**Hand-over note after the customer visit: waterproof digital servo for radio-controlled vehicles**

The customer builds steering assemblies for a large maker of radio-controlled cars. That maker reopens prices every year, so our price has to survive those talks. They want a middle-priced servo, with bought parts that more than one supplier can deliver. Volume is 20,000 a year.

**What it must do, at 7.4 V**
- 2.45 N m at stall for about a second, and 0.6 N m for good.
- 750 degrees/s unloaded.
- At least 150 degrees of controlled travel, with less than 1 degree of free play at the horn.
- Carry the push rod of a 20 mm horn: 123 N across the spline at stall, from any side.

**Where it lives**
- Mud, puddles and washing: IP67, from -10 to 50 °C.
- Under 80 g with its lead.

**What it fits**
- The tray opening is 44 x 21.5 mm, and the lead has to pass through it with the servo. There is 30 mm free below the tray.
- Four fixings on 48.8 x 10 mm, centred on the opening, with rubber grommets for 4.3 mm holes.
- The output axis lies on the long centre line, 14.4 mm from the nearer pair of fixings.
- The horn has 25 teeth, 5.9 mm across, and an M3 screw. It grips between 15.5 and 19 mm above the servo's seating face.
- The receiver gives 6.0 to 7.4 V and a standard position pulse through a three-way plug of 2.54 mm pitch, good for 3 A lasting. It sits 220 mm of lead away.

Dealers want to change worn gears with hand tools.

**Our side:** we mould plastics and metal powder, mill, turn, cut gears, harden, grind, stamp and assemble electronics. Regular suppliers cover castings, extrusions, rubber, springs, plating, motors and bearings.

# The design

**What stall does inside a small box**

The tray and the horn fix the outside: a body 40.6 x 20.7 mm, with mounting tabs 27 mm above its base and the shaft ending at 46 mm. The output axis is 10 mm from the middle.

Two loads size the inside. At stall the output gives 2.45 N m, and the rod pulls 2.45 / 0.020 = 123 N across the spline. The lasting 0.6 N m sets the heat.

**A light rotor and four stages**

A brushless motor would need a three-phase bridge and rotor sensing, which a middle price doesn't favour. An iron-cored brushed motor swings its iron at every reversal. I take a coreless brushed motor, 17 mm across and 21 mm long, with 21,300 rpm and 0.024 N m at stall.

The speed asks for 21,300 / 168.9 = 126 rpm, or 757 degrees/s. Three stages would need 5.5:1 each. A 12-tooth pinion of module 0.3 would then drive 66 teeth, 19.8 mm across the pitch circle, and the case leaves about 18 mm. Four stages do it: 13:47, 12:48, 13:47 and 13:42, which make 168.9:1.

The winding draws 7.4 A when stalled. Held to 6 A it gives 0.024 x 6 / 7.4 = 0.0195 N m. Through the gears, at an assumed 75 percent, that is 2.47 N m. At 1.5 A it gives 0.6 N m.

**Two pins for the whole train**

In one line, the four centre distances add up to 38 mm. Only 20 mm lies between the output and a motor at the far end. So the train folds back on itself. The first and third gears turn on one long pin, 11 mm from the output. The second turns on a short pin directly over the motor.

The motor pinion is then in the way of the second gear. A hood on the gear deck covers the pinion and carries the short pin, and the second wheel is hollow underneath so that it turns over the hood. The third wheel is dished to take the long pin's upper bush.

**Teeth and pins at stall**

The last mesh carries 2.45 / 0.0084 = 292 N. With 4.5 mm of common face, module 0.4 and a form factor of about 0.33, the root of the third pinion bears 490 MPa. Plastic or brass is out. These pinions are 16MnCr5, case-hardened. The wheels are 42CrMo4, and the second and third are hardened. The first wheel runs on a brass motor pinion at about 10 N and stays soft.

A wheel and pinion cut from one bar would need room for the hob to run out between them, and the height has none. Each of these three pinions therefore has a stub with shortened teeth, pressed into a toothed hole in its wheel.

The long pin is 1.98 mm thick. Its lower bush takes about 152 N, 6.25 mm from the last mesh: 152 x 6.25 / 0.76 mm³ is about 1,250 MPa if the loads are points. That calls for hardened bearing steel.

**An output shaft with its lower bearing inside the gear**

A bearing below the output gear would take height from the sensor. I put a 6 x 13 x 3.5 mm bearing inside the gear, on a hollow post of the deck, only 0.6 mm from the middle of the mesh. A 6 x 12 x 3 mm bearing sits in the cover's boss, 7.95 mm higher.

With tooth force (310 N) and rod pull in the worst directions:
- lower bearing: 310 x 7.35 / 7.95 + 123 x 5.6 / 7.95 = 373 N, against a static rating of 440 N;
- upper bearing: 123 x 13.55 / 7.95 + 310 x 0.6 / 7.95 = 233 N, against about 290 N.

A 10 mm upper bearing, rated at 218 N, would be 7 percent over. The 12 mm one would leave less than 1 mm of wall in a 14 mm boss, so the boss is 16 mm across. At 3 mm wide it comes without shields, like the lower one.

The output gear is stainless 420, metal injection moulded. The mould gives the spline, the stop finger and the sensor slot, which would each be a separate cut in bar. Teeth, thread and bearing seats are machined afterwards.

**Reading the output, and stopping it**

A potentiometer sits under the deck on the output axis. An acetal coupling goes up through the post, and its split blade springs into the output gear. Driving the sensor from an earlier gear would hide the play of the last mesh from the controller.

The controlled travel is 90 degrees each way. The finger meets lugs in the top cover 3 degrees later. The lugs start 6.05 mm from the axis, so that the upper bearing can pass them. At stall the finger presses with 2.45 / 0.0067 = 366 N on 3.8 mm² of lug, or 96 MPa. Damp PA6-GF30 bears about 110 MPa, and less when warm, so this is to be tested at 50 °C. A blow at full speed is more than the plastic lugs are made for, so the controller stops the motor if the wiper reads open or out of range. That isn't enough: the rotor still carries about 0.4 J, which 2.45 N m takes 10 degrees to stop, and the lugs stand 3 degrees past the travel. They need sprung faces that give way by about 10 degrees, since stiff ones would pass the blow on to the teeth and pins. Such faces aren't in the model yet.

**One metal ring between two mouldings**

At 1.5 A the winding of about 1 ohm makes 2.25 W. An all-plastic case would keep that heat at the motor. An all-aluminium case would need its tabs, lugs and bosses milled from solid, or a casting tool and machining after it. I make only the middle in aluminium 6063. It is an extrusion, sawn and milled, and the motor is bonded into its bored seat.

Both covers and the gear deck are moulded in PA6-GF30. They need draft and thin walls, and the covers part at the rim. The top cover carries the tabs. A sideways rod pull puts 123 x 17.1 / 20 = 105 N on each fixing, and 105 x 4.1 / 9.6 mm³ = 45 MPa at the root of a 2.5 mm tab. Blends and a rib stiffen it.

The top cover fits the deck's lip with 0.02 mm of play, so both ends of each gear pin line up.

**Water has few ways in**

A deck clamped between case and cover would add a joint. Mine lies sunk in the case, which leaves two. Each has a nitrile ring of 0.8 mm cord in a rebate 0.62 mm deep, squeezed by 22 percent. The shaft has an O-ring above its upper bearing, on a track of its own, 5.95 mm across. Each of the eight case screws has a small ring under its flange. The lead leaves through a TPU grommet moulded onto its cores.

**Board and wires**

One board lies beside the motor, on two ledges of the case, with silicone on each and posts of the bottom cover below. It holds 6 A for one second, then 1.5 A, half of what the plug bears. Two wires go to the motor and three to the sensor. The sensor's wires lie in a loop, so they can be soldered with the board outside.

**Building it, and opening it again**

The deck takes its bush, short pin and sensor, and drops into the case. The long pin and the first two gears follow. The third wheel must slip under the upper bearing, so it goes in together with the output gear. Then come the seals, the top cover and two M1.6 screws. The motor, board and grommet enter from below. The bottom cover closes the case with four long screws into the top cover and two short ones into the case.

For new gears, a dealer undoes the two top screws and the four long ones. The bonded motor stays, and its pinion with it.

**Against the brief**

- Stall 2.45 N m: 2.47 N m calculated; to be tested, since efficiency is assumed. Above 7.4 / 6 = 1.23 ohm, which copper reaches at about 80 °C, this winding can't draw 6 A, so the faster one must be chosen to give the torque hot as well. Tooth flanks are estimated at 1,700 to 1,800 MPa, a load for moments only.
- Lasting 0.6 N m: 0.62 N m calculated with the same efficiency; to be tested for torque, and for temperature at 50 °C. If the torque falls short, the limit of 1.5 A must rise.
- 750 degrees/s: missed. The motor's free speed gives 757, and the drag of gears and shaft seal comes off that. The 7 to spare are 0.9 percent, or 0.0002 N m at the motor: too little for four greased meshes and a seal. The motor needs a faster winding, chosen once that drag is measured, and the limits of 6 and 1.5 A rise by the same share. Even with 2.45 N m held all the way up, reaching it takes 26 ms (rotor 3.5 g at 7 mm radius, times 168.9²), so a step from rest takes longer than the speed suggests.
- Travel: met, 180 degrees.
- Free play under 1 degree: to be tested. Tooth thinning gives 0.25 degrees; with play on the pins I estimate 0.6.
- Rod pull of 123 N: met at the bearings by calculation, 373 N against 440 N below and 233 N against about 290 N above. The roots of the lower bearing's plastic post and of the tabs are to be tested.
- IP67 and -10 to 50 °C: to be tested.
- Under 80 g: met by estimate, 71 g.
- Tray: met. The body with its cable boot is 42.2 mm long and goes in tilted, lead end first; the base is 27 mm below the tray, and the holes and output axis lie where the tray wants them.
- Horn: met, with spline from 15.2 to 19 mm, the last 0.6 mm chamfered.
- Plug current: met, 1.5 A lasting against 3 A, which leaves room for the faster winding; the second at 6 A, or at the raised limit, is to be tested.
- Supply and position pulse: to be tested with the board.
- Lead: met, 265 mm long, with about 250 mm outside.
- Gear change with hand tools: met for the output gear and the three compound gears, if they are sold pressed together, the output gear with its bearings; the plastic threads limit how often. Missed for the motor pinion, which is pressed on the bonded motor. Will the customer accept a gear set without it? If not, the motor must be clamped instead of bonded, with wires that unplug, and sold with its pinion on, since no puller gets under that; its cooling must then be tested again.
- Several suppliers: met for the bearings, which are standard sizes; still to be checked for the motor, the potentiometer and the flanged screws.
- Price: not costed.

The model that follows has no faster winding, clamped motor or sprung lugs. I hold back its release until the winding and the lugs are settled and the customer has answered on the motor pinion, since a clamped motor would change the case and the board.

design.py (build123d, millimetres) builds the pieces and their assembly, and ends with product, the parts list, where each made piece names the folder of its shop programs. Its other words: bodies: what moves as one, the first standing still; joins: how the copies of a body hold; joints: a tree, each at 0 in the pose drawn; couples: gears, screws, belts and cables; cables: drawn only; order: each copy with the way it comes from, and how far; show: about six seconds of the product at work; stands: false if it is held, hung or bolted down; mounted: what a wall, door or bench holds; part_of: the larger machine; yearly: how many are made in a year; spec: the ratings, loads, sizes and flows of such a product; drives: what moves each axis; tools: tool points with their payload; tolerances: datums, sizes and fits that matter, by piece. Part 1 of 2:

FILE: design.py
"""Waterproof coreless digital servo, standard size, 25-tooth spline, 2.45 N m at 7.4 V."""

import math
from typing import NamedTuple

from build123d import *


# Case. x runs along it from its middle; every Z_ is a height along the shaft, from the outside of the bottom cover.
CASE_L, CASE_W, CASE_R = 40.6, 20.7, 2.0
BOTTOM_H, MIDDLE_H, TOP_H = 3.0, 24.0, 12.0
Z_SEAM = BOTTOM_H + MIDDLE_H
Z_TOP = Z_SEAM + TOP_H
FLOOR = 1.3  # roof of the top cover and floor of the bottom cover
DRAFT, PIN_DRAFT = 1.0, 0.6  # degrees, on the tabs and the deck's post and cup, and on inner walls and core pins
POCKET_L, POCKET_W, POCKET_R = 38.1, 18.2, 1.1  # register that all four case pieces share
REGISTER_PLAY, LIP_PLAY = 0.1, 0.25  # of the deck, and of the bottom cover, in the middle case
PILOT_PLAY = 0.02  # of the top cover on the deck's lip, which lines up both ends of every gear axis
LIP_H, LIP_T = 1.3, 0.9  # pilot lips of the deck and the bottom cover
LEAD_IN, SMALL_LEAD_IN = 0.3, 0.2

# Top cover
TOP_DRAFT, TOP_EDGE_R = 1.25, 0.7
BOSS_D, BOSS_H, BOSS_DRAFT, BOSS_EDGE_R, BOSS_FOOT_R = 16.0, 3.0, 8.0, 1.0, 0.3
TAB_SPAN, TAB_W, TAB_T, TAB_R, TAB_BLEND_R = 54.6, 18.4, 2.5, 2.2, 1.2
MOUNT_X, MOUNT_Y, MOUNT_D, MOUNT_SLOT = 48.8, 10.0, 4.3, 2.0  # standard servo mounting pattern, for rubber grommets
RIB_T, RIB_TIP, RIB_KNEE, RIB_H = 1.1, 26.2, 22.4, 2.0
LABEL_X, LABEL_L, LABEL_W, LABEL_R, LABEL_T, LABEL_GAP = 9.6, 11.4, 16.4, 1.0, 0.2, 0.1
SHAFT_HOLE_D = 6.2
HOUSING_D = 14.0  # ring round the upper bearing, clear of the long bush's boss
CORNER_BOSS_R, CORNER_PILOT_DEPTH = 1.8, 10.0
COLUMN_W, COLUMN_Y, SEAT_D, SEAT_T = 4.0, 7.7, 6.0, 1.2  # ribs and pad under each top screw

# Bottom cover
BOTTOM_DRAFT, BOTTOM_EDGE_R, BOTTOM_RECESS = 1.0, 0.3, 1.5
BOTTOM_SEAT_D, BOTTOM_BOSS_D, COUNTERBORE_D = 6.0, 4.0, 4.0
PROP_L, PROP_T, PROP_GAP = 5.0, 1.3, 0.15  # posts that keep the board on its ledges

# Screws, all 1.6 mm. Those in the covers are tightened to 0.04 N m: 125 N, or 24 MPa under the flange.
SCREW_D, SCREW_PITCH, SCREW_HOLE_D, PILOT_D = 1.6, 0.35, 1.8, 1.35
HEAD_D, HEAD_H, SOCKET_AF, FLANGE_D, FLANGE_T = 3.0, 1.35, 1.5, 3.8, 0.35
RECESS_D, TOP_RECESS, RECESS_EDGE_R = 4.2, 1.4, 0.2
SIDE_X, SIDE_Y = -3.0, 8.2
CORNER_X, CORNER_Y = 17.6, 7.6
SIDE_SCREWS = [(SIDE_X, side * SIDE_Y) for side in (1, -1)]
CORNER_SCREWS = [(end * CORNER_X, side * CORNER_Y) for end in (-1, 1) for side in (1, -1)]
TOP_SCREW_L, BOTTOM_SCREW_L, CASE_SCREW_L, SENSOR_SCREW_L = 16, 6, 30, 4.5
FORMED_PITCH, FORMED_L, SENSOR_FLANGE_D = 0.6, 6.0, 5.0  # thread-forming screws
TAP_DEPTH, TAP_DRILL_DEPTH = 3.9, 4.9

# Seals
CASE_CORD, CASE_GROOVE, CASE_LIP = 0.8, 0.62, 0.35  # squeezed, the cord keeps clear of the side screws
SCREW_RING_BORE, SCREW_CORD, SCREW_GLAND_D, SCREW_GLAND_H = 1.5, 0.5, 2.8, 0.38  # captive on its screw, squeezed by the flange
SHAFT_RING_BORE, SHAFT_CORD, SHAFT_GLAND_D, SHAFT_GLAND_H = 5.8, 1.0, 7.6, 1.3
SEAL_TRACK_D = 5.95  # under the bearing's bore, so that pressing doesn't score it

# Middle case
ROOM_L, ROOM_W, ROOM_END, ROOM_FILLET = 37.2, 17.0, 3.0, 0.6  # board room of the extrusion
KEYHOLE_D, CHANNEL_L = 2.8, 3.0  # ways of the long screws, and the channel behind the motor
MOTOR_CORE_D, MOTOR_SEAT_D, MOTOR_RING_D = 16.5, 17.1, 19.4  # as extruded, as bored, outside
SIDE_BOSS_D = 3.4
DECK_DEPTH = 3.0
Z_DECK = Z_SEAM - DECK_DEPTH
Z_LEDGE, LEDGE_X, LEDGE_L, LEDGE_R = 12.5, -10.7, 11.0, 2.1  # the board's seat
Z_LEAD, SLOT_W, SLOT_H = 7.0, 7.0, 3.4  # cable exit


class Teeth(NamedTuple):
    """A spur gear of 20 degrees."""

    module: float
    count: int
    shift: float
    backlash: float  # taken off each tooth

    @property
    def tip_d(self):
        return self.module * (self.count + 2 + 2 * self.shift)

    @property
    def root_d(self):
        return self.module * (self.count - 2.5 + 2 * self.shift)


def centres(pinion, wheel):
    return pinion.module * (pinion.count + wheel.count) / 2


# Gear train, 168.9 : 1
PRESSURE_ANGLE = 20
BACKLASH, THIRD_BACKLASH, FAST_BACKLASH = 0.01, 0.02, 0.04  # the faster wheels take more, since little of theirs reaches the output
MOTOR_PINION, FIRST_WHEEL = Teeth(0.3, 13, 0.5, BACKLASH), Teeth(0.3, 47, -0.5, FAST_BACKLASH)  # module 0.3 in the first three stages
FIRST_PINION, SECOND_WHEEL = Teeth(0.3, 12, 0.3, BACKLASH), Teeth(0.3, 48, -0.3, FAST_BACKLASH)
SECOND_PINION, THIRD_WHEEL = Teeth(0.3, 13, 0.5, BACKLASH), Teeth(0.3, 47, -0.5, THIRD_BACKLASH)
THIRD_PINION, OUTPUT_WHEEL = Teeth(0.4, 13, 0.3, BACKLASH), Teeth(0.4, 42, -0.3, BACKLASH)
X_OUTPUT = -10.0
X_CENTRE = X_OUTPUT + centres(THIRD_PINION, OUTPUT_WHEEL)
X_MOTOR = X_CENTRE + centres(MOTOR_PINION, FIRST_WHEEL)  # the short pin stands over the motor
GEAR_BORE, GEAR_ROOM = 2.0, 0.4  # bore, and room between a gear and the mouldings over and under it
THRUST_GAP, END_PLAY = 0.05, 0.25  # at a metal thrust face, and in all along each pin
SHAFT_PLAY = 0.15  # along the output shaft
STUB_DEPTH, STUB_CLEAR = 0.8, 0.65  # pinion tips cut back and hole tips relieved, in modules
STUB_GRIP, FLANK_GRIP = 0.015, 0.005  # of a hard pinion in the tough hole of its wheel: over the tips, and on each tooth
MOTOR_PINION_L, FIRST_PINION_L, SECOND_PINION_L, THIRD_PINION_L = 2.3, 3.2, 5.5, 6.4
FIRST_FACE, SECOND_FACE, THIRD_FACE, OUTPUT_FACE = 1.0, 1.4, 2.4, 4.6
HUB_D, HUB_H, HOLLOW_D, HOLLOW_H = 10.4, 6.0, 7.8, 4.0  # stepped second wheel
DISH_D, DISH_H = 10.6, 1.0  # the third wheel's dish takes the boss of the long pin
Z_MOTOR_PINION, Z_FIRST, Z_SECOND_WHEEL, Z_SECOND, Z_OUTPUT = 25.0, 25.65, 27.2, 31.0, 28.8
SECOND_STUB, THIRD_STUB = Z_SECOND_WHEEL + HUB_H - Z_SECOND, THIRD_FACE - DISH_H
Z_THIRD = Z_FIRST + FIRST_PINION_L + THRUST_GAP
Z_THIRD_WHEEL = Z_THIRD + THIRD_PINION_L - THIRD_STUB

# Pins and bushes
PIN_D, PIN_CHAMFER, LONG_PIN_L, SHORT_PIN_L = 1.98, 0.2, 14.0, 9.7
PIN_SEAT_PLAY, PIN_GRIP = 0.005, 0.02  # push fit in the bushes, and press fit in the deck's hood
Z_SHORT_PIN = 28.2
BUSH_D, BUSH_L, LONG_BUSH_L, BUSH_FLANGE_D, BUSH_FLANGE_T, BUSH_CHAMFER = 5.0, 1.4, 2.6, 6.0, 0.2, 0.15
BUSH_BOSS_D, PLASTIC_GRIP = 7.4, 0.04
Z_DECK_BUSH = Z_FIRST - THRUST_GAP
Z_LONG_BUSH = Z_THIRD + THIRD_PINION_L + END_PLAY - 2 * THRUST_GAP
Z_END_BUSH = Z_SECOND + SECOND_PINION_L + THRUST_GAP
COVER_BUSHES = [(X_CENTRE, Z_LONG_BUSH, LONG_BUSH_L), (X_MOTOR, Z_END_BUSH, BUSH_L)]

# Output gear. Its spline is moulded in metal, not cut
BEARING_BORE, BEARING_EDGE, SHIELD_STEP = 6.0, 0.15, 0.2
BEARING_GRIP, LOWER_BEARING_GRIP = 0.008, 0.014  # seats m5 and N6, which take half of the bearings' radial play
BEARING_D, BEARING_W, INNER_RING_D, OUTER_RING_BORE = 12.0, 3.0, 7.8, 10.4  # MR126, open, in the boss: 233 N at stall, about 290 N static rating
LOWER_BEARING_D, LOWER_BEARING_W, LOWER_INNER_D, LOWER_OUTER_BORE = 13.0, 3.5, 8.0, 11.2  # 686, open, under the teeth: 370 N at stall, 440 N static rating
SHOULDER_D, RELIEF_H = 6.8, 0.2
Z_UPPER_BEARING, Z_SPLINE, Z_SHAFT_END = 37.0, 42.2, 46.0
SPLINE_TEETH, SPLINE_D, SPLINE_ROOT_D, SPLINE_CREST, SPLINE_GAP = 25, 5.9, 5.25, 0.32, 0.12  # 25T servo horn; crest and gap as shares of the pitch
SPLINE_CHAMFER = 0.6
HORN_SCREW_D, HORN_SCREW_PITCH, HORN_THREAD_L, HORN_HOLE_L, HORN_SINK_D = 3.0, 0.5, 5.5, 7.0, 4.0  # M3 horn screw
BLADE_T, BLADE_GRIP, BLADE_SLOT_L, BLADE_SLOT_H = 2.0, 0.1, 3.2, 2.0  # drive of the sensor
STOP_R, STOP_T, STOP_H, STOP_EDGE_R = 7.6, 2.4, 3.2, 0.2  # stop finger, in one with the gear
TRAVEL, OVERTRAVEL = 90, 3  # degrees each way
LUG_T, LUG_FROM, LUG_CORE_D, LUG_CORE_AT = 3.5, 6.05, 1.3, 7.9  # stop lugs of the top cover, clear of the upper bearing and cored beyond the finger's reach

# Gear deck
DECK_T = 1.4
POST_BASE_D, POST_BORE, POST_ROOM_D, POST_ROOM_H = 7.0, 3.0, 4.2, 3.6  # the bore narrows under the bearing
POST_RIB_T, POST_RIB_R, POST_RIB_TOP_R, POST_RIB_ANGLES = 1.2, 8.7, 5.0, (75, 105, 180, 255, 285)  # they take the tooth force to the side walls
POST_FOOT_D, POST_FOOT_R = 9.6, 0.3  # the ribs start from a wide foot, blended into the post, which spreads their pull
HOOD_D, HOOD_BORE, HOOD_ROOM_H, HOOD_H, HOOD_BOSS_D, HOOD_DRAFT = 7.4, 5.7, 3.6, 4.7, 4.6, 3.0
DECK_PAD_D, TIP_ROOM = 3.6, 0.2
SPRUE_AT, SPRUE_D = (-3.4, -4.5), 2.0  # stub on which the deck is gated
CUP_D, CUP_H, SENSOR_PLAY, SENSOR_PINCH, SENSOR_BOSS_D = 13.0, 3.0, 0.1, 0.15, 3.8
SENSOR_SCREW_R, SENSOR_SCREW_ANGLE = 7.2, math.radians(20)
SENSOR_SCREW_AT = (X_OUTPUT + SENSOR_SCREW_R * math.cos(SENSOR_SCREW_ANGLE), SENSOR_SCREW_R * math.sin(SENSOR_SCREW_ANGLE))

# Motor, potentiometer and coupling
MOTOR_D, MOTOR_CAN_L, MOTOR_L, MOTOR_CAP_D, MOTOR_WALL = 17.0, 19.5, 21.0, 15.6, 0.7
MOTOR_NOSE_D, MOTOR_NOSE_H, MOTOR_SHAFT_D, PINION_GRIP = 5.6, 0.8, 2.0, 0.02
MAGNET_D, MAGNET_L, WINDING_T, AIR_GAP, COMMUTATOR_D = 12.6, 14.5, 1.0, 0.25, 3.5
MOTOR_TAG_Y, MOTOR_TAG_W, MOTOR_TAG_H, TAG_T = 5.5, 1.6, 1.3, 0.3
PAD_D, PAD_T, PAD_RING_D, PAD_RING_H = 7.0, 2.0, 8.6, 0.6
SENSOR_D, SENSOR_H, SENSOR_KEY_W, SENSOR_KEY_L = 11.0, 4.5, 2.0, 0.9
SENSOR_SHAFT_D, SENSOR_SHAFT_L, SENSOR_FLAT = 2.0, 3.0, 1.5
SENSOR_TAG_X, SENSOR_TAG_PITCH, SENSOR_TAG_W, SENSOR_TAG_H = -4.8, 2.0, 0.9, 1.5
COUPLING_D, COUPLING_LIFT, COUPLING_L, BLADE_H, GATE_SINK = 3.8, 0.3, 7.9, 2.1, 0.35
SOCKET_H, STEM_D = 3.0, 2.6
SLIT_W, SLIT_H, CRUSH_D, CRUSH_GRIP = 0.5, 3.2, 0.6, 0.08  # sprung blade and crush rib, which leave the sensor no play

# Board, lead and grommet
BOARD_T = 1.0
Z_BOARD = Z_LEDGE - BOARD_T
BOARD_HALF = [(-17.6, 5.4), (-14.0, 9.0), (-7.4, 9.0), (-4.6, 6.2), (-0.1, 6.2)]
BOARD_OUTLINE = BOARD_HALF + [(x, -y) for x, y in reversed(BOARD_HALF)]
LEAD_PAD_X, MOTOR_PAD_X, MOTOR_PAD_Y, SENSOR_PAD_X = -13.2, -1.7, 2.0, -16.4
LEAD_HOLE_D, MOTOR_HOLE_D, SENSOR_HOLE_D = 1.1, 1.0, 0.6
CORE_D, CORE_PITCH, MOTOR_WIRE_D, SENSOR_WIRE_D = 1.5, 1.9, 1.1, 0.7
GROMMET_SQUEEZE, BOOT_L, BOOT_RIM, BOOT_TAPER, COLLAR_T, COLLAR_RIM = 0.15, 1.6, 0.4, 20, 0.9, 0.8
LOOP_X, LOOP_Y, LOOP_PITCH, LOOP_DROP = -8.3, 4.2, 1.0, 0.8  # slack of the sensor's wires
END_WALL = (CASE_L - ROOM_L) / 2
PLUG_L, PLUG_W, PLUG_T, PLUG_PITCH, CONTACT_L, CONTACT_W, PLUG_PIN = 14.0, 7.9, 2.7, 2.54, 11.0, 1.7, 0.64  # JR servo plug

UP = (Align.CENTER, Align.CENTER, Align.MIN)
DOWN = (Align.CENTER, Align.CENTER, Align.MAX)


def level(z):
    return Plane.XY.offset(z)


def polar(radius, angle):
    return radius * math.cos(angle), radius * math.sin(angle)


def flank(teeth, r_from, r_to, thinned):
    """Radius and half tooth angle along an involute flank."""
    alpha = math.radians(PRESSURE_ANGLE)
    base_r = teeth.module * teeth.count / 2 * math.cos(alpha)
    at_base = (math.pi / 2 + 2 * teeth.shift * math.tan(alpha) - thinned / teeth.module) / teeth.count + math.tan(alpha) - alpha
    r_from = max(r_from, base_r)
    radii = [r_from + (r_to - r_from) * share for share in (0, 0.25, 0.6, 1)]
    rolls = [math.acos(min(base_r / r, 1)) for r in radii]
    return [(r, at_base - math.tan(roll) + roll) for r, roll in zip(radii, rolls)]


def gear_outline(teeth):
    """Involute teeth, the first on +x."""
    root_r, pitch = teeth.root_d / 2, 2 * math.pi / teeth.count
    points = flank(teeth, root_r, teeth.tip_d / 2, teeth.backlash)
    (foot_r, foot), (tip_r, tip) = points[0], points[-1]
    with BuildSketch() as outline:
        with BuildLine():
            for middle in (k * pitch for k in range(teeth.count)):
                for side in (-1, 1):
                    Spline([polar(r, middle + side * half) for r, half in points])
                    if foot_r > root_r:
                        Line(polar(root_r, middle + side * foot), polar(foot_r, middle + side * foot))
                ThreePointArc(polar(tip_r, middle - tip), polar(tip_r, middle), polar(tip_r, middle + tip))
                ThreePointArc(polar(root_r, middle + foot), polar(root_r, middle + pitch / 2), polar(root_r, middle + pitch - foot))
        make_face()
    return outline.sketch


def stub_d(pinion):
    """Where a pinion enters its wheel, its tips are cut back to leave a shoulder."""
    return round(pinion.tip_d - 2 * STUB_DEPTH * pinion.module, 1)


def stub_hole_d(pinion):
    return round(pinion.root_d + 2 * STUB_CLEAR * pinion.module, 1)


def stub_hole(pinion):
    """Corners of the toothed hole that grips a pinion's stub."""
    points = flank(pinion, stub_hole_d(pinion) / 2, (stub_d(pinion) - STUB_GRIP) / 2, pinion.backlash + FLANK_GRIP)
    tooth = [(r, -half) for r, half in points] + points[::-1]
    return [polar(r, 2 * math.pi * k / pinion.count + half) for k in range(pinion.count) for r, half in tooth]


def spline_outline():
    """The horn's serration, with round crests."""
    pitch, tip_r, root_r = 2 * math.pi / SPLINE_TEETH, SPLINE_D / 2, SPLINE_ROOT_D / 2
    crest, foot = pitch * SPLINE_CREST / 2, pitch * (1 - SPLINE_GAP) / 2
    with BuildSketch() as outline:
        with BuildLine():
            for middle in (k * pitch for k in range(SPLINE_TEETH)):
                shoulders = [polar(tip_r - (tip_r - root_r) / 6, middle + side * crest) for side in (-1, 1)]
                Line(polar(root_r, middle - foot), shoulders[0])
                ThreePointArc(shoulders[0], polar(tip_r, middle), shoulders[1])
                Polyline(shoulders[1], polar(root_r, middle + foot), polar(root_r, middle + pitch - foot))
        make_face()
    return outline.sketch


def side_notches(width):
    """A notch round each side screw that runs out to the side of the case."""
    with BuildSketch() as outline:
        for x, y in SIDE_SCREWS:
            with Locations((x, y + math.copysign(width / 2, y))):
                SlotCenterToCenter(width, width, rotation=90)
    return outline.sketch


def corner_blocks(radius):
    """A block round each long screw that runs out into its corner."""
    with BuildSketch() as outline:
        for x, y in CORNER_SCREWS:
            with Locations((x + math.copysign(radius, x), y + math.copysign(radius, y))):
                RectangleRounded(4 * radius, 4 * radius, radius)
    return outline.sketch


def top_room():
    """The gear room of the top cover, as its core forms it."""
    height = TOP_H - FLOOR
    narrower = REGISTER_PLAY + 2 * DECK_DEPTH * math.tan(math.radians(PIN_DRAFT)) - PILOT_PLAY  # it follows the draft of the deck's lip
    with BuildPart() as room:
        with BuildSketch():
            Rectangle(POCKET_L - narrower, POCKET_W - narrower)
        extrude(amount=height, taper=PIN_DRAFT)
        extrude(corner_blocks(CORNER_BOSS_R).moved(Pos(0, 0, height)), amount=-height, taper=PIN_DRAFT, mode=Mode.SUBTRACT)
        with BuildSketch(level(height)):  # columns under the top screws
            for x, y in SIDE_SCREWS:
                with Locations((x, math.copysign(COLUMN_Y + COLUMN_W / 2, y))):
                    Rectangle(COLUMN_W, COLUMN_W)
        extrude(amount=-height, taper=PIN_DRAFT, mode=Mode.SUBTRACT)
        with BuildSketch(level(height)):  # stop lugs
            for side in (1, -1):
                stop = 180 - TRAVEL - OVERTRAVEL
                with Locations(Pos(X_OUTPUT, 0) * Rot(0, 0, side * stop) * Pos(LUG_FROM, -side * (STOP_T + LUG_T) / 2)):
                    Rectangle(CASE_W / 2 - LUG_FROM, LUG_T, align=(Align.MIN, Align.CENTER))
                    with Locations((LUG_CORE_AT - LUG_FROM, 0)):
                        Circle(LUG_CORE_D / 2, mode=Mode.SUBTRACT)
        extrude(amount=Z_OUTPUT + OUTPUT_FACE + GEAR_ROOM - Z_SEAM - height, taper=PIN_DRAFT, mode=Mode.SUBTRACT)
        with Locations([(x, y, TOP_H - TOP_RECESS - SEAT_T) for x, y in SIDE_SCREWS]):
            Cylinder(SEAT_D / 2, TOP_H, align=UP, mode=Mode.SUBTRACT)
        with Locations((X_CENTRE, 0, 0)):  # the pads are relieved over the third wheel
            Cylinder(THIRD_WHEEL.tip_d / 2 + TIP_ROOM, Z_THIRD_WHEEL + THIRD_FACE + GEAR_ROOM - Z_SEAM, align=UP)
        with Locations([(x, 0, z + BUSH_FLANGE_T - Z_SEAM) for x, z, _ in COVER_BUSHES]):
            Cylinder(BUSH_BOSS_D / 2, TOP_H, align=UP, mode=Mode.SUBTRACT)
        with Locations((X_OUTPUT, 0, Z_UPPER_BEARING - Z_SEAM)):
            Cylinder(HOUSING_D / 2, TOP_H, align=UP, mode=Mode.SUBTRACT)
    return room.part


def screw_recesses():
    """The recesses of the top screws from their floor up, as the cavity forms them, with a round rim."""
    with BuildPart() as recesses:
        with BuildSketch(level(TOP_RECESS + RECESS_EDGE_R / 4)):
            add(side_notches(RECESS_D + 3 * RECESS_EDGE_R))
        extrude(amount=RECESS_EDGE_R)
        extrude(side_notches(RECESS_D), amount=TOP_RECESS + RECESS_EDGE_R)
        fillet(recesses.edges(Select.NEW).group_by(Axis.Z)[0], RECESS_EDGE_R)
    return recesses.part


def make_top_cover():
    with BuildPart() as cover:
        with BuildSketch():
            RectangleRounded(CASE_L, CASE_W, CASE_R)
        extrude(amount=TOP_H, taper=TOP_DRAFT)
        fillet(cover.edges().group_by(Axis.Z)[-1], TOP_EDGE_R)
        with BuildSketch():  # mounting tabs
            RectangleRounded(TAB_SPAN, TAB_W, TAB_R)
            with GridLocations(MOUNT_X, MOUNT_Y, 2, 2):
                Circle(MOUNT_D / 2, mode=Mode.SUBTRACT)
            with GridLocations(MOUNT_X + MOUNT_D, MOUNT_Y, 2, 2):
                Rectangle(MOUNT_D, MOUNT_SLOT, mode=Mode.SUBTRACT)
        extrude(amount=TAB_T, taper=DRAFT)
        roots = cover.edges(Select.NEW).filter_by(lambda edge: 0.1 < edge.center().Z < TAB_T - 0.1)
        fillet(roots, TAB_BLEND_R)
        with BuildSketch(Plane.XZ):  # ribs on the tabs
            Polygon((-RIB_TIP, TAB_T), (RIB_TIP, TAB_T), (RIB_KNEE, TAB_T + RIB_H), (-RIB_KNEE, TAB_T + RIB_H), align=None)
        extrude(amount=RIB_T / 2, both=True)
        with BuildSketch(level(TOP_H)):  # output boss
            with Locations((X_OUTPUT, 0)):
                Circle(BOSS_D / 2)
        extrude(amount=BOSS_H, taper=BOSS_DRAFT)
        fillet(cover.edges(Select.LAST).group_by(Axis.Z)[0], BOSS_FOOT_R)
        fillet(cover.edges().group_by(Axis.Z)[-1], BOSS_EDGE_R)
        with Locations((0, 0, TOP_H - TOP_RECESS)):
            add(screw_recesses(), mode=Mode.SUBTRACT)
        with BuildSketch(level(TOP_H)):  # label recess
            with Locations((LABEL_X, 0)):
                RectangleRounded(LABEL_L + 2 * LABEL_GAP, LABEL_W + 2 * LABEL_GAP, LABEL_R + LABEL_GAP)
        extrude(amount=-LABEL_T, mode=Mode.SUBTRACT)
        add(top_room(), mode=Mode.SUBTRACT)
        with BuildSketch(Plane.XZ.shift_origin((X_OUTPUT, 0, 0))):  # bearing seat, seal gland with its lead-in of 30 degrees, and shaft hole
            mouth, seat, gland = (Z_UPPER_BEARING - Z_SEAM + rise for rise in (0, BEARING_W + SHAFT_PLAY, BEARING_W + SHAFT_GLAND_H))
            Polygon((0, mouth), (BEARING_D / 2 + LEAD_IN, mouth), (BEARING_D / 2, mouth + LEAD_IN), (BEARING_D / 2, seat),
                    (SHAFT_GLAND_D / 2 + SMALL_LEAD_IN, seat), (SHAFT_GLAND_D / 2, seat + SMALL_LEAD_IN / math.tan(math.radians(30))),
                    (SHAFT_GLAND_D / 2, gland), (SHAFT_HOLE_D / 2, gland), (SHAFT_HOLE_D / 2, TOP_H + BOSS_H), (0, TOP_H + BOSS_H), align=None)
        revolve(axis=Axis((X_OUTPUT, 0, 0), (0, 0, 1)), mode=Mode.SUBTRACT)
        for x, z, length in COVER_BUSHES:  # bush seats
            with Locations((x, 0, z - Z_SEAM)):
                Cylinder((BUSH_D - PLASTIC_GRIP) / 2, length + THRUST_GAP, align=UP, mode=Mode.SUBTRACT)
        with Locations([(x, y, TOP_H - TOP_RECESS) for x, y in SIDE_SCREWS]):
            CounterBoreHole(SCREW_HOLE_D / 2, SCREW_GLAND_D / 2, SCREW_GLAND_H, SEAT_T)
        with BuildSketch(level(TOP_H - TOP_RECESS - SEAT_T)):  # grooves for the top screws' shanks
            for x, y in SIDE_SCREWS:
                with Locations((x, y - math.copysign(SCREW_HOLE_D / 4, y))):
                    SlotCenterToCenter(SCREW_HOLE_D / 2, SCREW_HOLE_D, rotation=90)
        extrude(amount=SEAT_T + TOP_RECESS - TOP_H, taper=-PIN_DRAFT, mode=Mode.SUBTRACT)
        with BuildSketch():  # pilot holes for the long screws
            with Locations(CORNER_SCREWS):
                Circle(PILOT_D / 2)
        extrude(amount=CORNER_PILOT_DEPTH, taper=PIN_DRAFT, mode=Mode.SUBTRACT)
    return cover.part


def make_label():
    with BuildPart() as label:
        with BuildSketch():
            RectangleRounded(LABEL_L, LABEL_W, LABEL_R)
        extrude(amount=LABEL_T)
    return label.part


def middle_section():
    """The extrusion: a board room, and a round motor seat that opens into the screw channel behind it."""
    with BuildSketch() as voids:
        with Locations((ROOM_END, 0)):
            Rectangle(ROOM_END + ROOM_L / 2, ROOM_W, align=(Align.MAX, Align.CENTER))
        with Locations((X_MOTOR, 0)):
            Circle(MOTOR_RING_D / 2, mode=Mode.SUBTRACT)
            Circle(MOTOR_CORE_D / 2)
        with Locations(SIDE_SCREWS):
            Circle(SIDE_BOSS_D / 2, mode=Mode.SUBTRACT)
        with Locations((ROOM_L / 2, 0)):
            Rectangle(CHANNEL_L, ROOM_W, align=(Align.MAX, Align.CENTER))
        with Locations(CORNER_SCREWS):
            Circle(KEYHOLE_D / 2)
        fillet(voids.vertices().filter_by(lambda corner: X_OUTPUT < corner.X < CORNER_X - KEYHOLE_D / 2 and abs(corner.Y) > 1), ROOM_FILLET)
    with BuildSketch() as section:
        RectangleRounded(CASE_L, CASE_W, CASE_R)
        add(voids.sketch, mode=Mode.SUBTRACT)
    return section.sketch


def make_middle_case():
    with BuildPart() as case:
        extrude(middle_section(), amount=MIDDLE_H)
        with Locations((X_MOTOR, 0, 0)):
            Hole(MOTOR_SEAT_D / 2)
        for end, depth in ((Plane.XY, LIP_H), (Plane((0, 0, MIDDLE_H), x_dir=(1, 0, 0), z_dir=(0, 0, -1)), DECK_DEPTH)):
            with BuildSketch(end):  # rebate for the case seal
                RectangleRounded(CASE_L - 2 * CASE_LIP, CASE_W - 2 * CASE_LIP, CASE_R - CASE_LIP)
            extrude(amount=CASE_GROOVE, mode=Mode.SUBTRACT)
            with BuildSketch(end):  # register
                RectangleRounded(POCKET_L, POCKET_W, POCKET_R)
            extrude(amount=depth, mode=Mode.SUBTRACT)
            for diameter, length in ((SCREW_D, TAP_DEPTH), (SCREW_D - SCREW_PITCH, TAP_DRILL_DEPTH)):
                with BuildSketch(end):  # M1.6
                    with Locations(SIDE_SCREWS):
                        Circle(diameter / 2)
                extrude(amount=depth + length, mode=Mode.SUBTRACT)
        with BuildSketch():  # ledges for the board
            with Locations((LEDGE_X, 0)):
                RectangleRounded(LEDGE_L, POCKET_W, LEDGE_R)
        extrude(amount=Z_LEDGE - BOTTOM_H, mode=Mode.SUBTRACT)
        with BuildSketch(Plane.YZ.offset(-CASE_L / 2)):  # cable exit
            with Locations((0, Z_LEAD - BOTTOM_H)):
                SlotOverall(SLOT_W, SLOT_H)
        extrude(amount=CHANNEL_L, mode=Mode.SUBTRACT)
    return case.part


def make_bottom_cover():
    lip_l, lip_w, lip_r = POCKET_L - LIP_PLAY, POCKET_W - LIP_PLAY, POCKET_R
    top = BOTTOM_H + LIP_H
    with BuildPart() as cover:
        with BuildSketch(level(BOTTOM_H)):
            RectangleRounded(CASE_L, CASE_W, CASE_R)
        extrude(amount=-BOTTOM_H, taper=BOTTOM_DRAFT)
        fillet(cover.edges().group_by(Axis.Z)[0], BOTTOM_EDGE_R)
        with BuildSketch(level(BOTTOM_H)):  # pilot lip
            RectangleRounded(lip_l, lip_w, lip_r)
        extrude(amount=LIP_H)
        chamfer(cover.edges().group_by(Axis.Z)[-1], LEAD_IN)
        with BuildSketch(level(FLOOR)):  # tray, round the seats of the screw heads
            Rectangle(lip_l - 2 * LIP_T, lip_w - 2 * LIP_T)
            with Locations(CORNER_SCREWS + SIDE_SCREWS):
                Circle(BOTTOM_SEAT_D / 2, mode=Mode.SUBTRACT)
        extrude(amount=BOTTOM_RECESS + SEAT_T - FLOOR, mode=Mode.SUBTRACT)
        with BuildSketch(level(BOTTOM_RECESS + SEAT_T)):  # tray, round the screw bosses
            Rectangle(lip_l - 2 * LIP_T, lip_w - 2 * LIP_T)
            with Locations(CORNER_SCREWS + SIDE_SCREWS):
                Circle(BOTTOM_BOSS_D / 2, mode=Mode.SUBTRACT)
        extrude(amount=top, mode=Mode.SUBTRACT)
        with BuildSketch(level(FLOOR)):  # ring round the motor pad
            with Locations((X_MOTOR, 0)):
                Circle(PAD_RING_D / 2)
                Circle((PAD_D + REGISTER_PLAY) / 2, mode=Mode.SUBTRACT)
        extrude(amount=PAD_RING_H)
        with BuildSketch(level(FLOOR)):  # posts under the board's edges
            with Locations([(LEDGE_X, side * (lip_w - PROP_T) / 2) for side in (1, -1)]):
                Rectangle(PROP_L, PROP_T)
        extrude(amount=Z_BOARD - PROP_GAP - FLOOR, taper=PIN_DRAFT)
        extrude(side_notches(RECESS_D), amount=BOTTOM_RECESS, mode=Mode.SUBTRACT)
        with Locations(CORNER_SCREWS):
            Cylinder(COUNTERBORE_D / 2, BOTTOM_RECESS, align=UP, mode=Mode.SUBTRACT)
        with Locations(CORNER_SCREWS + SIDE_SCREWS):
            Cylinder(SCREW_GLAND_D / 2, BOTTOM_RECESS + SCREW_GLAND_H, align=UP, mode=Mode.SUBTRACT)
            Cylinder(SCREW_HOLE_D / 2, top, align=UP, mode=Mode.SUBTRACT)
        with BuildSketch(level(BOTTOM_H)):  # the lip is notched at each screw
            add([corner_blocks(SCREW_HOLE_D / 2), side_notches(SCREW_HOLE_D)])
        extrude(amount=LIP_H, mode=Mode.SUBTRACT)
    return cover.part


def hood():
    """It stands over the motor pinion, carries the short pin, and is cut back to let the first wheel in."""
    with BuildPart() as part:
        with BuildSketch(level(DECK_T)):
            with Locations((X_MOTOR, 0)):
                Circle(HOOD_D / 2)
        extrude(amount=HOOD_H - DECK_T, taper=HOOD_DRAFT)
        with Locations((X_MOTOR, 0, HOOD_H)):
            Cylinder(HOOD_BOSS_D / 2, Z_END_BUSH - SECOND_PINION_L - END_PLAY - Z_DECK - HOOD_H, align=UP)
        with BuildSketch(level(DECK_T)):
            with Locations((X_CENTRE, 0)):
                Circle(FIRST_WHEEL.tip_d / 2 + TIP_ROOM)
        extrude(amount=Z_SECOND - Z_DECK, taper=-PIN_DRAFT, mode=Mode.SUBTRACT)
    return part.part


def post_ribs():
    top = Z_OUTPUT - GEAR_ROOM - Z_DECK
    with BuildPart() as ribs:
        with BuildSketch(level(DECK_T)):
            with Locations([Rot(0, 0, angle) * Pos(POST_ROOM_D / 2, 0) for angle in POST_RIB_ANGLES]):
                Rectangle(POST_RIB_R, POST_RIB_T, align=(Align.MIN, Align.CENTER))
            Circle(BEARING_BORE / 2)
        extrude(amount=top, taper=PIN_DRAFT)
        with BuildSketch(level(DECK_T)):  # foot
            Circle(POST_FOOT_D / 2)
        extrude(amount=top, taper=PIN_DRAFT)
        with BuildSketch(Plane.XZ):
            Polygon((0, 0), (POST_RIB_R, 0), (POST_RIB_R, DECK_DEPTH), (POST_RIB_TOP_R, top), (0, top), align=None)
        revolve(axis=Axis.Z, mode=Mode.INTERSECT)
    return ribs.part


def stepped_pin(foot_d, foot_h, stem_d, height):
    """A drafted foot that narrows at 45 degrees to a drafted stem."""
    lean, neck = math.tan(math.radians(PIN_DRAFT)), foot_h + (foot_d - stem_d) / 2
    with BuildPart() as pin:
        with BuildSketch(Plane.XZ):
            Polygon((0, 0), (foot_d / 2, 0), (foot_d / 2 - lean * foot_h, foot_h), (stem_d / 2, neck), (stem_d / 2 - lean * (height - neck), height), (0, height), align=None)
        revolve(axis=Axis.Z)
    return pin.part


def make_gear_deck():
    deck_l, deck_w = POCKET_L - REGISTER_PLAY, POCKET_W - REGISTER_PLAY
    top = DECK_DEPTH + LIP_H
    with BuildPart() as deck:
        with BuildSketch():
            RectangleRounded(deck_l, deck_w, POCKET_R)
        extrude(amount=top, taper=PIN_DRAFT)
        chamfer(deck.edges().group_by(Axis.Z)[-1], LEAD_IN)
        chamfer(deck.edges().group_by(Axis.Z)[0], SMALL_LEAD_IN)
        with BuildSketch(level(DECK_T)):  # tray between the screw pads
            Rectangle(deck_l - 2 * LIP_T, deck_w - 2 * LIP_T)
            with Locations(CORNER_SCREWS + SIDE_SCREWS):
                Circle(DECK_PAD_D / 2, mode=Mode.SUBTRACT)
            with Locations((X_CENTRE, 0)):
                Circle(FIRST_WHEEL.tip_d / 2 + TIP_ROOM)
        extrude(amount=top - DECK_T, mode=Mode.SUBTRACT)
        with BuildSketch(level(DECK_DEPTH)):  # the pilot lip stops where the top cover stands on the pads
            add(corner_blocks(CORNER_BOSS_R + REGISTER_PLAY))
            with Locations(SIDE_SCREWS):
                Rectangle(COLUMN_W + 2 * REGISTER_PLAY, 2 * DECK_PAD_D)
        extrude(amount=LIP_H, mode=Mode.SUBTRACT)
        with BuildSketch(level(DECK_T)):  # bearing post
            with Locations((X_OUTPUT, 0)):
                Circle(POST_BASE_D / 2)
        extrude(amount=Z_OUTPUT - Z_DECK - DECK_T, taper=DRAFT)
        with Locations((X_OUTPUT, 0, Z_OUTPUT - Z_DECK)):
            Cylinder(BEARING_BORE / 2, LOWER_BEARING_W - SHIELD_STEP, align=UP)
        fillet(deck.edges(Select.LAST).filter_by(GeomType.CIRCLE).sort_by(Axis.Z)[0], BEARING_EDGE)
        chamfer(deck.edges().group_by(Axis.Z)[-1], LEAD_IN)
        with Locations((X_OUTPUT, 0, 0)):
            add(post_ribs())
        fillet(deck.edges(Select.NEW).filter_by(GeomType.CIRCLE).group_by(Axis.Z)[-1], POST_FOOT_R)
        with BuildSketch(level(DECK_T)):  # the foot is cut back for the first wheel
            with Locations((X_CENTRE, 0)):
                Circle(FIRST_WHEEL.tip_d / 2 + TIP_ROOM)
        extrude(amount=Z_OUTPUT - Z_DECK - DECK_T, taper=-PIN_DRAFT, mode=Mode.SUBTRACT)
        with Locations((X_CENTRE, 0, 0)):  # seat of the centre bush
            Hole((BUSH_D - PLASTIC_GRIP) / 2)
        add(hood())
        with BuildSketch():  # pilot of the motor's nose, and room of its pinion
            with Locations((X_MOTOR, 0)):
                Circle(HOOD_BORE / 2)
        extrude(amount=HOOD_ROOM_H, taper=HOOD_DRAFT, mode=Mode.SUBTRACT)
        with Locations((X_MOTOR, 0, Z_SHORT_PIN - Z_DECK)):
            Cylinder((PIN_D - PIN_GRIP) / 2, SHORT_PIN_L, align=UP, mode=Mode.SUBTRACT)
        with BuildSketch():  # sensor cup
            with Locations((X_OUTPUT, 0)):
                Circle(CUP_D / 2)
        extrude(amount=-CUP_H, taper=DRAFT)
        with BuildSketch():  # boss of the sensor screw, and the sprue's stub
            with Locations(SENSOR_SCREW_AT):
                Circle(SENSOR_BOSS_D / 2)
            with Locations(SPRUE_AT):
                Circle(SPRUE_D / 2)
        extrude(amount=SENSOR_PINCH - SENSOR_H, taper=DRAFT)
        with BuildSketch(Plane((X_OUTPUT, 0, 0), x_dir=(1, 0, 0), z_dir=(0, 0, -1))):  # seat and keyway of the sensor
            Circle((SENSOR_D + SENSOR_PLAY) / 2)
            Rectangle(CUP_D / 2 + 1, SENSOR_KEY_W + SENSOR_PLAY, align=(Align.MAX, Align.CENTER))
        extrude(amount=SENSOR_H, taper=-PIN_DRAFT, mode=Mode.SUBTRACT)
        with BuildSketch(level(SENSOR_PINCH - SENSOR_H)):
            with Locations(SENSOR_SCREW_AT):
                Circle(PILOT_D / 2)
        extrude(amount=SENSOR_SCREW_L + 0.4, taper=PIN_DRAFT, mode=Mode.SUBTRACT)
        with Locations((X_OUTPUT, 0, 0)):  # bore for the coupling
            add(stepped_pin(POST_ROOM_D, POST_ROOM_H, POST_BORE, Z_OUTPUT + LOWER_BEARING_W - Z_DECK), mode=Mode.SUBTRACT)
        with BuildSketch():  # notches for the screws
            add([corner_blocks(SCREW_HOLE_D / 2), side_notches(SCREW_HOLE_D)])
        extrude(amount=DECK_DEPTH, taper=-PIN_DRAFT, mode=Mode.SUBTRACT)
    return deck.part


def shaft_profile():
    """Radius and height of the output shaft's ground length: the bearing seat, its lead-in, and the seal's track."""
    seat, seat_r = Z_UPPER_BEARING - Z_OUTPUT, (BEARING_BORE + BEARING_GRIP) / 2
    return [(seat_r, seat), (seat_r, seat + BEARING_W - SMALL_LEAD_IN), (SEAL_TRACK_D / 2, seat + BEARING_W), (SEAL_TRACK_D / 2, Z_SPLINE - LEAD_IN - Z_OUTPUT)]


def make_output_gear():
    seat, spline, end = (z - Z_OUTPUT for z in (Z_UPPER_BEARING, Z_SPLINE, Z_SHAFT_END))
    sink, bore_r = (HORN_SINK_D - HORN_SCREW_D) / 2, (LOWER_BEARING_D - LOWER_BEARING_GRIP) / 2
    with BuildPart() as gear:
        extrude(gear_outline(OUTPUT_WHEEL), amount=OUTPUT_FACE)
        with BuildSketch(level(OUTPUT_FACE)):  # stop finger
            RectangleRounded(STOP_R, STOP_T, STOP_EDGE_R, align=(Align.MAX, Align.CENTER))
        extrude(amount=STOP_H, taper=PIN_DRAFT)
        Cylinder(SHOULDER_D / 2, seat, align=UP)
        with BuildSketch(Plane.XZ):  # seat of the upper bearing, and the seal's track
            Polygon([(0, seat), *shaft_profile(), (SEAL_TRACK_D / 2 - LEAD_IN, spline), (0, spline)], align=None)
        revolve(axis=Axis.Z)
        extrude(spline_outline().moved(Pos(0, 0, spline - LEAD_IN)), amount=end - spline + LEAD_IN)
        with BuildSketch(Plane.XZ):  # seat of the lower bearing, the spline's lead-in, and the horn screw's hole
            Polygon((0, 0), (bore_r + LEAD_IN, 0), (bore_r, LEAD_IN), (bore_r, LOWER_BEARING_W), (LOWER_OUTER_BORE / 2, LOWER_BEARING_W),
                    (LOWER_OUTER_BORE / 2, LOWER_BEARING_W + RELIEF_H), (0, LOWER_BEARING_W + RELIEF_H), align=None)
            Polygon((SPLINE_D / 2 - SPLINE_CHAMFER, end), (SPLINE_D / 2 + SPLINE_CHAMFER, end - 2 * SPLINE_CHAMFER), (SPLINE_D / 2 + SPLINE_CHAMFER, end), align=None)
            Polygon((0, end), (0, end - HORN_HOLE_L), ((HORN_SCREW_D - HORN_SCREW_PITCH) / 2, end - HORN_HOLE_L), ((HORN_SCREW_D - HORN_SCREW_PITCH) / 2, end - HORN_THREAD_L),
                    (HORN_SCREW_D / 2, end - HORN_THREAD_L), (HORN_SCREW_D / 2, end - sink), (HORN_SINK_D / 2, end), align=None)
        revolve(axis=Axis.Z, mode=Mode.SUBTRACT)
        with BuildSketch(level(LOWER_BEARING_W + RELIEF_H)):  # slot for the coupling's blade
            RectangleRounded(BLADE_SLOT_L, BLADE_T, 0.2)
        extrude(amount=BLADE_SLOT_H, mode=Mode.SUBTRACT)
    return gear.part


def pinion(teeth, length, stub=0.0, stub_on_top=False, bore=GEAR_BORE):
    with BuildPart() as part:
        extrude(gear_outline(teeth), amount=length)
        if stub:
            end, inward, stub_r = (length if stub_on_top else 0), (-1 if stub_on_top else 1), stub_d(teeth) / 2
            with BuildSketch(Plane.XZ):  # stub, with its lead-in
                Polygon((stub_r - SMALL_LEAD_IN, end), (stub_r, end + inward * SMALL_LEAD_IN), (stub_r, end + inward * stub),
                        (teeth.tip_d, end + inward * stub), (teeth.tip_d, end), align=None)
            revolve(axis=Axis.Z, mode=Mode.SUBTRACT)
        Hole(bore / 2)
    return part.part


def make_motor_pinion():
    return pinion(MOTOR_PINION, MOTOR_PINION_L, bore=MOTOR_SHAFT_D - PINION_GRIP)


def make_first_pinion():
    return pinion(FIRST_PINION, FIRST_PINION_L, FIRST_FACE)


def make_second_pinion():
    return pinion(SECOND_PINION, SECOND_PINION_L, SECOND_STUB)


def make_third_pinion():
    return pinion(THIRD_PINION, THIRD_PINION_L, THIRD_STUB, stub_on_top=True)


def make_first_wheel():
    with BuildPart() as wheel:
        extrude(gear_outline(FIRST_WHEEL), amount=FIRST_FACE)
        with BuildSketch():
            Polygon(stub_hole(FIRST_PINION), align=None)
        extrude(amount=FIRST_FACE, mode=Mode.SUBTRACT)
    return wheel.part


def make_second_wheel():
    with BuildPart() as wheel:
        extrude(gear_outline(SECOND_WHEEL), amount=SECOND_FACE)
        Cylinder(HUB_D / 2, HUB_H, align=UP)
        Cylinder(HOLLOW_D / 2, HOLLOW_H, align=UP, mode=Mode.SUBTRACT)
        with BuildSketch():
            Polygon(stub_hole(SECOND_PINION), align=None)
        extrude(amount=HUB_H, mode=Mode.SUBTRACT)
    return wheel.part


def make_third_wheel():
    with BuildPart() as wheel:
        extrude(gear_outline(THIRD_WHEEL), amount=THIRD_FACE)
        with Locations((0, 0, THIRD_FACE)):
            Cylinder(DISH_D / 2, DISH_H, align=DOWN, mode=Mode.SUBTRACT)
        with BuildSketch():
            Polygon(stub_hole(THIRD_PINION), align=None)
        extrude(amount=THIRD_FACE, mode=Mode.SUBTRACT)
    return wheel.part


def gear_pin(length):
    with BuildPart() as part:
        Cylinder(PIN_D / 2, length, align=UP)
        chamfer(part.edges().filter_by(GeomType.CIRCLE), PIN_CHAMFER)
    return part.part


def make_long_pin():
    return gear_pin(LONG_PIN_L)


def make_short_pin():
    return gear_pin(SHORT_PIN_L)


def pin_bush(length):
    """The pin enters at the flange, where the bore has its lead-in."""
    with BuildPart() as bush:
        Cylinder(BUSH_FLANGE_D / 2, BUSH_FLANGE_T, align=UP)
        Cylinder(BUSH_D / 2, length, align=UP)
        chamfer(bush.edges().group_by(Axis.Z)[-1], BUSH_CHAMFER)
        Hole((PIN_D + PIN_SEAT_PLAY) / 2)
        chamfer(bush.edges().filter_by(GeomType.CIRCLE).group_by(Axis.Z)[0].sort_by(SortBy.RADIUS)[0], BUSH_CHAMFER)
    return bush.part


def make_pin_bush():
    return pin_bush(BUSH_L)


def make_long_bush():
    return pin_bush(LONG_BUSH_L)


def flatted_shaft(less=0.0):
    with BuildSketch() as outline:
        Circle((SENSOR_SHAFT_D - less) / 2)
        split(bisect_by=Plane.YZ.offset(SENSOR_FLAT - SENSOR_SHAFT_D / 2 - less / 2), keep=Keep.BOTTOM)
    return outline.sketch

def make_sensor_coupling():
    with BuildPart() as coupling:
        add(stepped_pin(COUPLING_D, SOCKET_H, STEM_D, COUPLING_L + BLADE_H))
        with BuildSketch(level(COUPLING_L)):  # flats of the blade
            Rectangle(COUPLING_D, COUPLING_D)
            Rectangle(COUPLING_D, BLADE_T + BLADE_GRIP, mode=Mode.SUBTRACT)
        extrude(amount=BLADE_H, mode=Mode.SUBTRACT)
        chamfer(coupling.edges().group_by(Axis.Z)[-1].filter_by(GeomType.LINE), SMALL_LEAD_IN)
        with Locations((0, 0, COUPLING_L + BLADE_H)):
            Box(COUPLING_D, SLIT_W, SLIT_H, align=DOWN, mode=Mode.SUBTRACT)
        with BuildSketch():  # hole for the sensor's shaft
            add(flatted_shaft(PLASTIC_GRIP))
            with Locations((CRUSH_GRIP - (SENSOR_SHAFT_D + CRUSH_D) / 2, 0)):
                Circle(CRUSH_D / 2, mode=Mode.SUBTRACT)
        extrude(amount=SENSOR_SHAFT_L - COUPLING_LIFT, mode=Mode.SUBTRACT)
        with Locations((COUPLING_D / 2, 0, 0)):  # flat for the gate's mark
            Box(2 * GATE_SINK, COUPLING_D, COUPLING_L + BLADE_H, align=UP, mode=Mode.SUBTRACT)
    return coupling.part


def make_grommet():
    """Moulded onto the lead, so that its collar takes a pull. Its axis is z, from the outside of the end wall outward."""
    with BuildPart() as grommet:
        with BuildSketch():  # boot, which snaps out through the slot
            SlotOverall(SLOT_W + 2 * BOOT_RIM, SLOT_H + 2 * BOOT_RIM)
        extrude(amount=BOOT_L, taper=BOOT_TAPER)
        with BuildSketch():  # neck, squeezed in the slot
            SlotOverall(SLOT_W + 2 * GROMMET_SQUEEZE, SLOT_H + 2 * GROMMET_SQUEEZE)
        extrude(amount=-END_WALL)
        with BuildSketch(level(-END_WALL)):  # collar
            SlotOverall(SLOT_W + 2 * COLLAR_RIM, SLOT_H + 2 * COLLAR_RIM)
        extrude(amount=-COLLAR_T)
        with GridLocations(CORE_PITCH, 0, 3, 1):
            Hole(CORE_D / 2)
    return grommet.part


def make_motor_pad():
    with BuildPart() as pad:
        Cylinder(PAD_D / 2, PAD_T, align=UP)
    return pad.part


LEAD_PADS = [(LEAD_PAD_X, k * PLUG_PITCH) for k in (-1, 0, 1)]  # ground, supply, signal
MOTOR_PADS = [(MOTOR_PAD_X, side * MOTOR_PAD_Y) for side in (1, -1)]
SENSOR_PADS = [(SENSOR_PAD_X, k * SENSOR_TAG_PITCH) for k in (-1, 0, 1)]  # ground, wiper, 3.3 V


def make_control_board():
    with BuildPart() as board:
        with BuildSketch():
            Polygon(BOARD_OUTLINE[::-1], align=None)
            for pads, diameter in ((LEAD_PADS, LEAD_HOLE_D), (MOTOR_PADS, MOTOR_HOLE_D), (SENSOR_PADS, SENSOR_HOLE_D)):
                with Locations(pads):
                    Circle(diameter / 2, mode=Mode.SUBTRACT)
        extrude(amount=BOARD_T)
    return board.part


def make_motor_stator():
    """Steel shell, inner magnet and brush cap; the front face is z = 0."""
    inside_r = MOTOR_D / 2 - MOTOR_WALL
    with BuildPart() as stator:
        Cylinder(MOTOR_D / 2, MOTOR_CAN_L, align=DOWN)
        fillet(stator.edges().group_by(Axis.Z)[-1], 0.5)
        Cylinder(MOTOR_CAP_D / 2, MOTOR_L, align=DOWN)
        Cylinder(MOTOR_NOSE_D / 2, MOTOR_NOSE_H, align=UP)
        with BuildSketch(Plane.XZ):  # room of the rotor
            Polygon((MAGNET_D / 2, -1), (inside_r, -1), (inside_r, 0.5 - MOTOR_CAN_L), (0, 0.5 - MOTOR_CAN_L), (0, -MAGNET_L), (MAGNET_D / 2, -MAGNET_L), align=None)
        revolve(axis=Axis.Z, mode=Mode.SUBTRACT)
        with Locations((0, 0, 0.5 - MOTOR_L)):
            Cylinder(MOTOR_SHAFT_D / 2 + 0.02, 2 * MOTOR_L, align=UP, mode=Mode.SUBTRACT)
        with Locations([(0, side * MOTOR_TAG_Y, -MOTOR_L) for side in (1, -1)]):
            Box(TAG_T, MOTOR_TAG_W, MOTOR_TAG_H, align=DOWN)
    return stator.part


def make_motor_rotor():
    """Shaft, commutator and hollow winding."""
    bore_r, disc = MAGNET_D / 2 + AIR_GAP, -MAGNET_L - THRUST_GAP
    with BuildPart() as rotor:
        with Locations((0, 0, disc - 2)):
            Cylinder(bore_r + WINDING_T, MAGNET_L, align=UP)
            Cylinder(COMMUTATOR_D / 2, MOTOR_CAN_L - MAGNET_L - 2.6, align=DOWN)
        with Locations((0, 0, disc - 0.5)):
            Cylinder(bore_r, MAGNET_L, align=UP, mode=Mode.SUBTRACT)
        with Locations((0, 0, disc)):
            Cylinder(COMMUTATOR_D / 2, 1, align=DOWN)
        with Locations((0, 0, 0.6 - MOTOR_L)):
            Cylinder(MOTOR_SHAFT_D / 2, MOTOR_L - 0.6 + Z_MOTOR_PINION + MOTOR_PINION_L - Z_DECK, align=UP)
        chamfer(rotor.edges().group_by(Axis.Z)[-1], PIN_CHAMFER)
    return rotor.part


def make_potentiometer():
    """Its face against the deck is z = 0."""
    with BuildPart() as body:
        Cylinder(SENSOR_D / 2, SENSOR_H, align=DOWN)
        with Locations((-SENSOR_D / 2, 0, 0)):
            Box(2 * SENSOR_KEY_L, SENSOR_KEY_W, CUP_H, align=DOWN)
        Cylinder(SENSOR_SHAFT_D / 2 + 0.02, SENSOR_H - 1, align=DOWN, mode=Mode.SUBTRACT)
        with Locations([(SENSOR_TAG_X, k * SENSOR_TAG_PITCH, -SENSOR_H) for k in (-1, 0, 1)]):
            Box(TAG_T, SENSOR_TAG_W, SENSOR_TAG_H, align=DOWN)
    return body.part


def make_potentiometer_shaft():
    with BuildPart() as shaft:
        Cylinder(SENSOR_SHAFT_D / 2, SENSOR_H - 1 - THRUST_GAP, align=DOWN)
        extrude(flatted_shaft(), amount=SENSOR_SHAFT_L)
    return shaft.part


def inner_ring(diameter, width):
    with BuildPart() as ring:
        Cylinder(diameter / 2, width, align=UP)
        Hole(BEARING_BORE / 2)
        chamfer(ring.edges().filter_by(GeomType.CIRCLE).group_by(SortBy.RADIUS)[0], BEARING_EDGE)
    return ring.part


def outer_ring(diameter, width, bore, inner_d):
    """With its balls, and their cage or shields."""
    with BuildPart() as ring:
        Cylinder(diameter / 2, width, align=UP)
        chamfer(ring.edges().filter_by(GeomType.CIRCLE), BEARING_EDGE)
        with Locations((0, 0, 0), (0, 0, width)):
            Cylinder(bore / 2, 2 * SHIELD_STEP, mode=Mode.SUBTRACT)
        Hole(inner_d / 2 + 0.02)
    return ring.part


def make_bearing_inner():
    return inner_ring(INNER_RING_D, BEARING_W)


def make_bearing_outer():
    return outer_ring(BEARING_D, BEARING_W, OUTER_RING_BORE, INNER_RING_D)


def make_lower_bearing_inner():
    return inner_ring(LOWER_INNER_D, LOWER_BEARING_W)


def make_lower_bearing_outer():
    return outer_ring(LOWER_BEARING_D, LOWER_BEARING_W, LOWER_OUTER_BORE, LOWER_INNER_D)


def socket_screw(length):
    with BuildPart() as screw:
        Cylinder(HEAD_D / 2, HEAD_H, align=UP)
        fillet(screw.edges().group_by(Axis.Z)[-1], 0.3)
        Cylinder(FLANGE_D / 2, FLANGE_T, align=UP)
        Cylinder(SCREW_D / 2, length, align=DOWN)
        chamfer(screw.edges().group_by(Axis.Z)[0], 0.2)
        with BuildSketch(level(HEAD_H)):
            RegularPolygon(SOCKET_AF / 2, 6, major_radius=False)
        extrude(amount=-0.8, mode=Mode.SUBTRACT)
    return screw.part


def cross_screw(length, flange_d):
    with BuildPart() as screw:
        Cylinder(HEAD_D / 2, HEAD_H, align=UP)
        fillet(screw.edges().group_by(Axis.Z)[-1], 0.6)
        Cylinder(flange_d / 2, FLANGE_T, align=UP)
        Cylinder(SCREW_D / 2, length, align=DOWN)
        chamfer(screw.edges().group_by(Axis.Z)[0], 0.25)
        with BuildSketch(level(HEAD_H)):
            Rectangle(1.7, 0.45)
            Rectangle(0.45, 1.7)
        extrude(amount=-0.9, mode=Mode.SUBTRACT)
    return screw.part


def make_top_screw():
    return socket_screw(TOP_SCREW_L)


def make_bottom_screw():
    return socket_screw(BOTTOM_SCREW_L)


def make_case_screw():
    return cross_screw(CASE_SCREW_L, FLANGE_D)


def make_sensor_screw():
    return cross_screw(SENSOR_SCREW_L, SENSOR_FLANGE_D)


def o_ring(bore, cord):
    with BuildPart() as ring:
        Torus((bore + cord) / 2, cord / 2)
    return ring.part


def make_screw_ring():
    return o_ring(SCREW_RING_BORE, SCREW_CORD)


def make_shaft_ring():
    return o_ring(SHAFT_RING_BORE, SHAFT_CORD)


def make_case_seal():
    """Moulded to the shape of its rebate, so that it keeps outside the corner screws."""
    inset = CASE_LIP + CASE_CORD / 2
    with BuildSketch() as course:
        RectangleRounded(CASE_L - 2 * inset, CASE_W - 2 * inset, CASE_R - inset)
    path = course.wire()
    with BuildPart() as ring:
        with BuildSketch(Plane(path @ 0, z_dir=path % 0)):
            Circle(CASE_CORD / 2)
        sweep(path=path)
    return ring.part


def make_plug_housing():
    """Its axis is z, from the wire end."""
    with BuildPart() as housing:
        Box(PLUG_W, PLUG_T, PLUG_L, align=UP)
        chamfer(housing.edges().filter_by(Axis.Z).group_by(Axis.Y)[-1], 0.5)  # key
        with GridLocations(PLUG_PITCH, 0, 3, 1):
            Box(CONTACT_W, CONTACT_W, PLUG_L - 1, align=UP, mode=Mode.SUBTRACT)
            Box(1, 1, PLUG_L, align=UP, mode=Mode.SUBTRACT)
        with Locations([(k * PLUG_PITCH, PLUG_T / 2, PLUG_L / 2) for k in (-1, 0, 1)]):  # latch windows
            Box(1.3, PLUG_T / 2, 3, mode=Mode.SUBTRACT)
    return housing.part


def make_plug_contact():
    with BuildPart() as contact:
        Box(CONTACT_W, CONTACT_W, CONTACT_L, align=UP)
        with Locations((0, 0, CONTACT_L)):
            Box(PLUG_PIN, PLUG_PIN, 6, align=DOWN, mode=Mode.SUBTRACT)
    return contact.part


POSE = Location((0, 0, CASE_W / 2), (90, 0, 0))
SHAFT = [0, -1, 0]
BASE = [0, 1, 0]


def at(x, y, z, turn=0, flip=False):
    return POSE * Pos(x, y, z) * Rot(180 * flip, 0, turn)


def point(x, y, z):
    return [x, -z, y + CASE_W / 2]


def way(x, y, z):
    return [x, -z, y]


def meshed(turn, teeth, mate, toward):
    """The turn of a gear that meshes with one at a known turn, which sees it at the angle toward."""
    return (toward + 180 + (toward - turn) * teeth.count / mate.count + 180 / mate.count) % (360 / mate.count)


THIRD_TURN = meshed(0, OUTPUT_WHEEL, THIRD_PINION, 0)
SECOND_TURN = meshed(THIRD_TURN, THIRD_WHEEL, SECOND_PINION, 0)
FIRST_TURN = meshed(SECOND_TURN, SECOND_WHEEL, FIRST_PINION, 180)
MOTOR_TURN = meshed(FIRST_TURN, FIRST_WHEEL, MOTOR_PINION, 0)
Z_TOP_HEAD = Z_TOP - TOP_RECESS
PLUG_X, PLUG_Y, PLUG_Z = 16.0, (PLUG_T - CASE_W) / 2, -22.0
FOLD_PITCH, FOLD_NEAR, FOLD_FAR = 10.0, -12.0, -59.0

if __name__ == "__main__":
    bush, case_seal, screw_ring, plug_contact = make_pin_bush(), make_case_seal(), make_screw_ring(), make_plug_contact()
    top_screw, bottom_screw, case_screw = make_top_screw(), make_bottom_screw(), make_case_screw()
    assembly = Compound(children=[
        at(0, 0, BOTTOM_H) * make_middle_case(),  # Middle case-1
        at(0, 0, Z_SEAM) * make_top_cover(),  # Top cover-1
        at(0, 0, 0) * make_bottom_cover(),  # Bottom cover-1
        at(0, 0, Z_DECK) * make_gear_deck(),  # Gear deck-1
        at(LABEL_X, 0, Z_TOP - LABEL_T) * make_label(),  # Label-1
        at(X_MOTOR, 0, Z_DECK) * make_motor_stator(),  # Motor stator-1
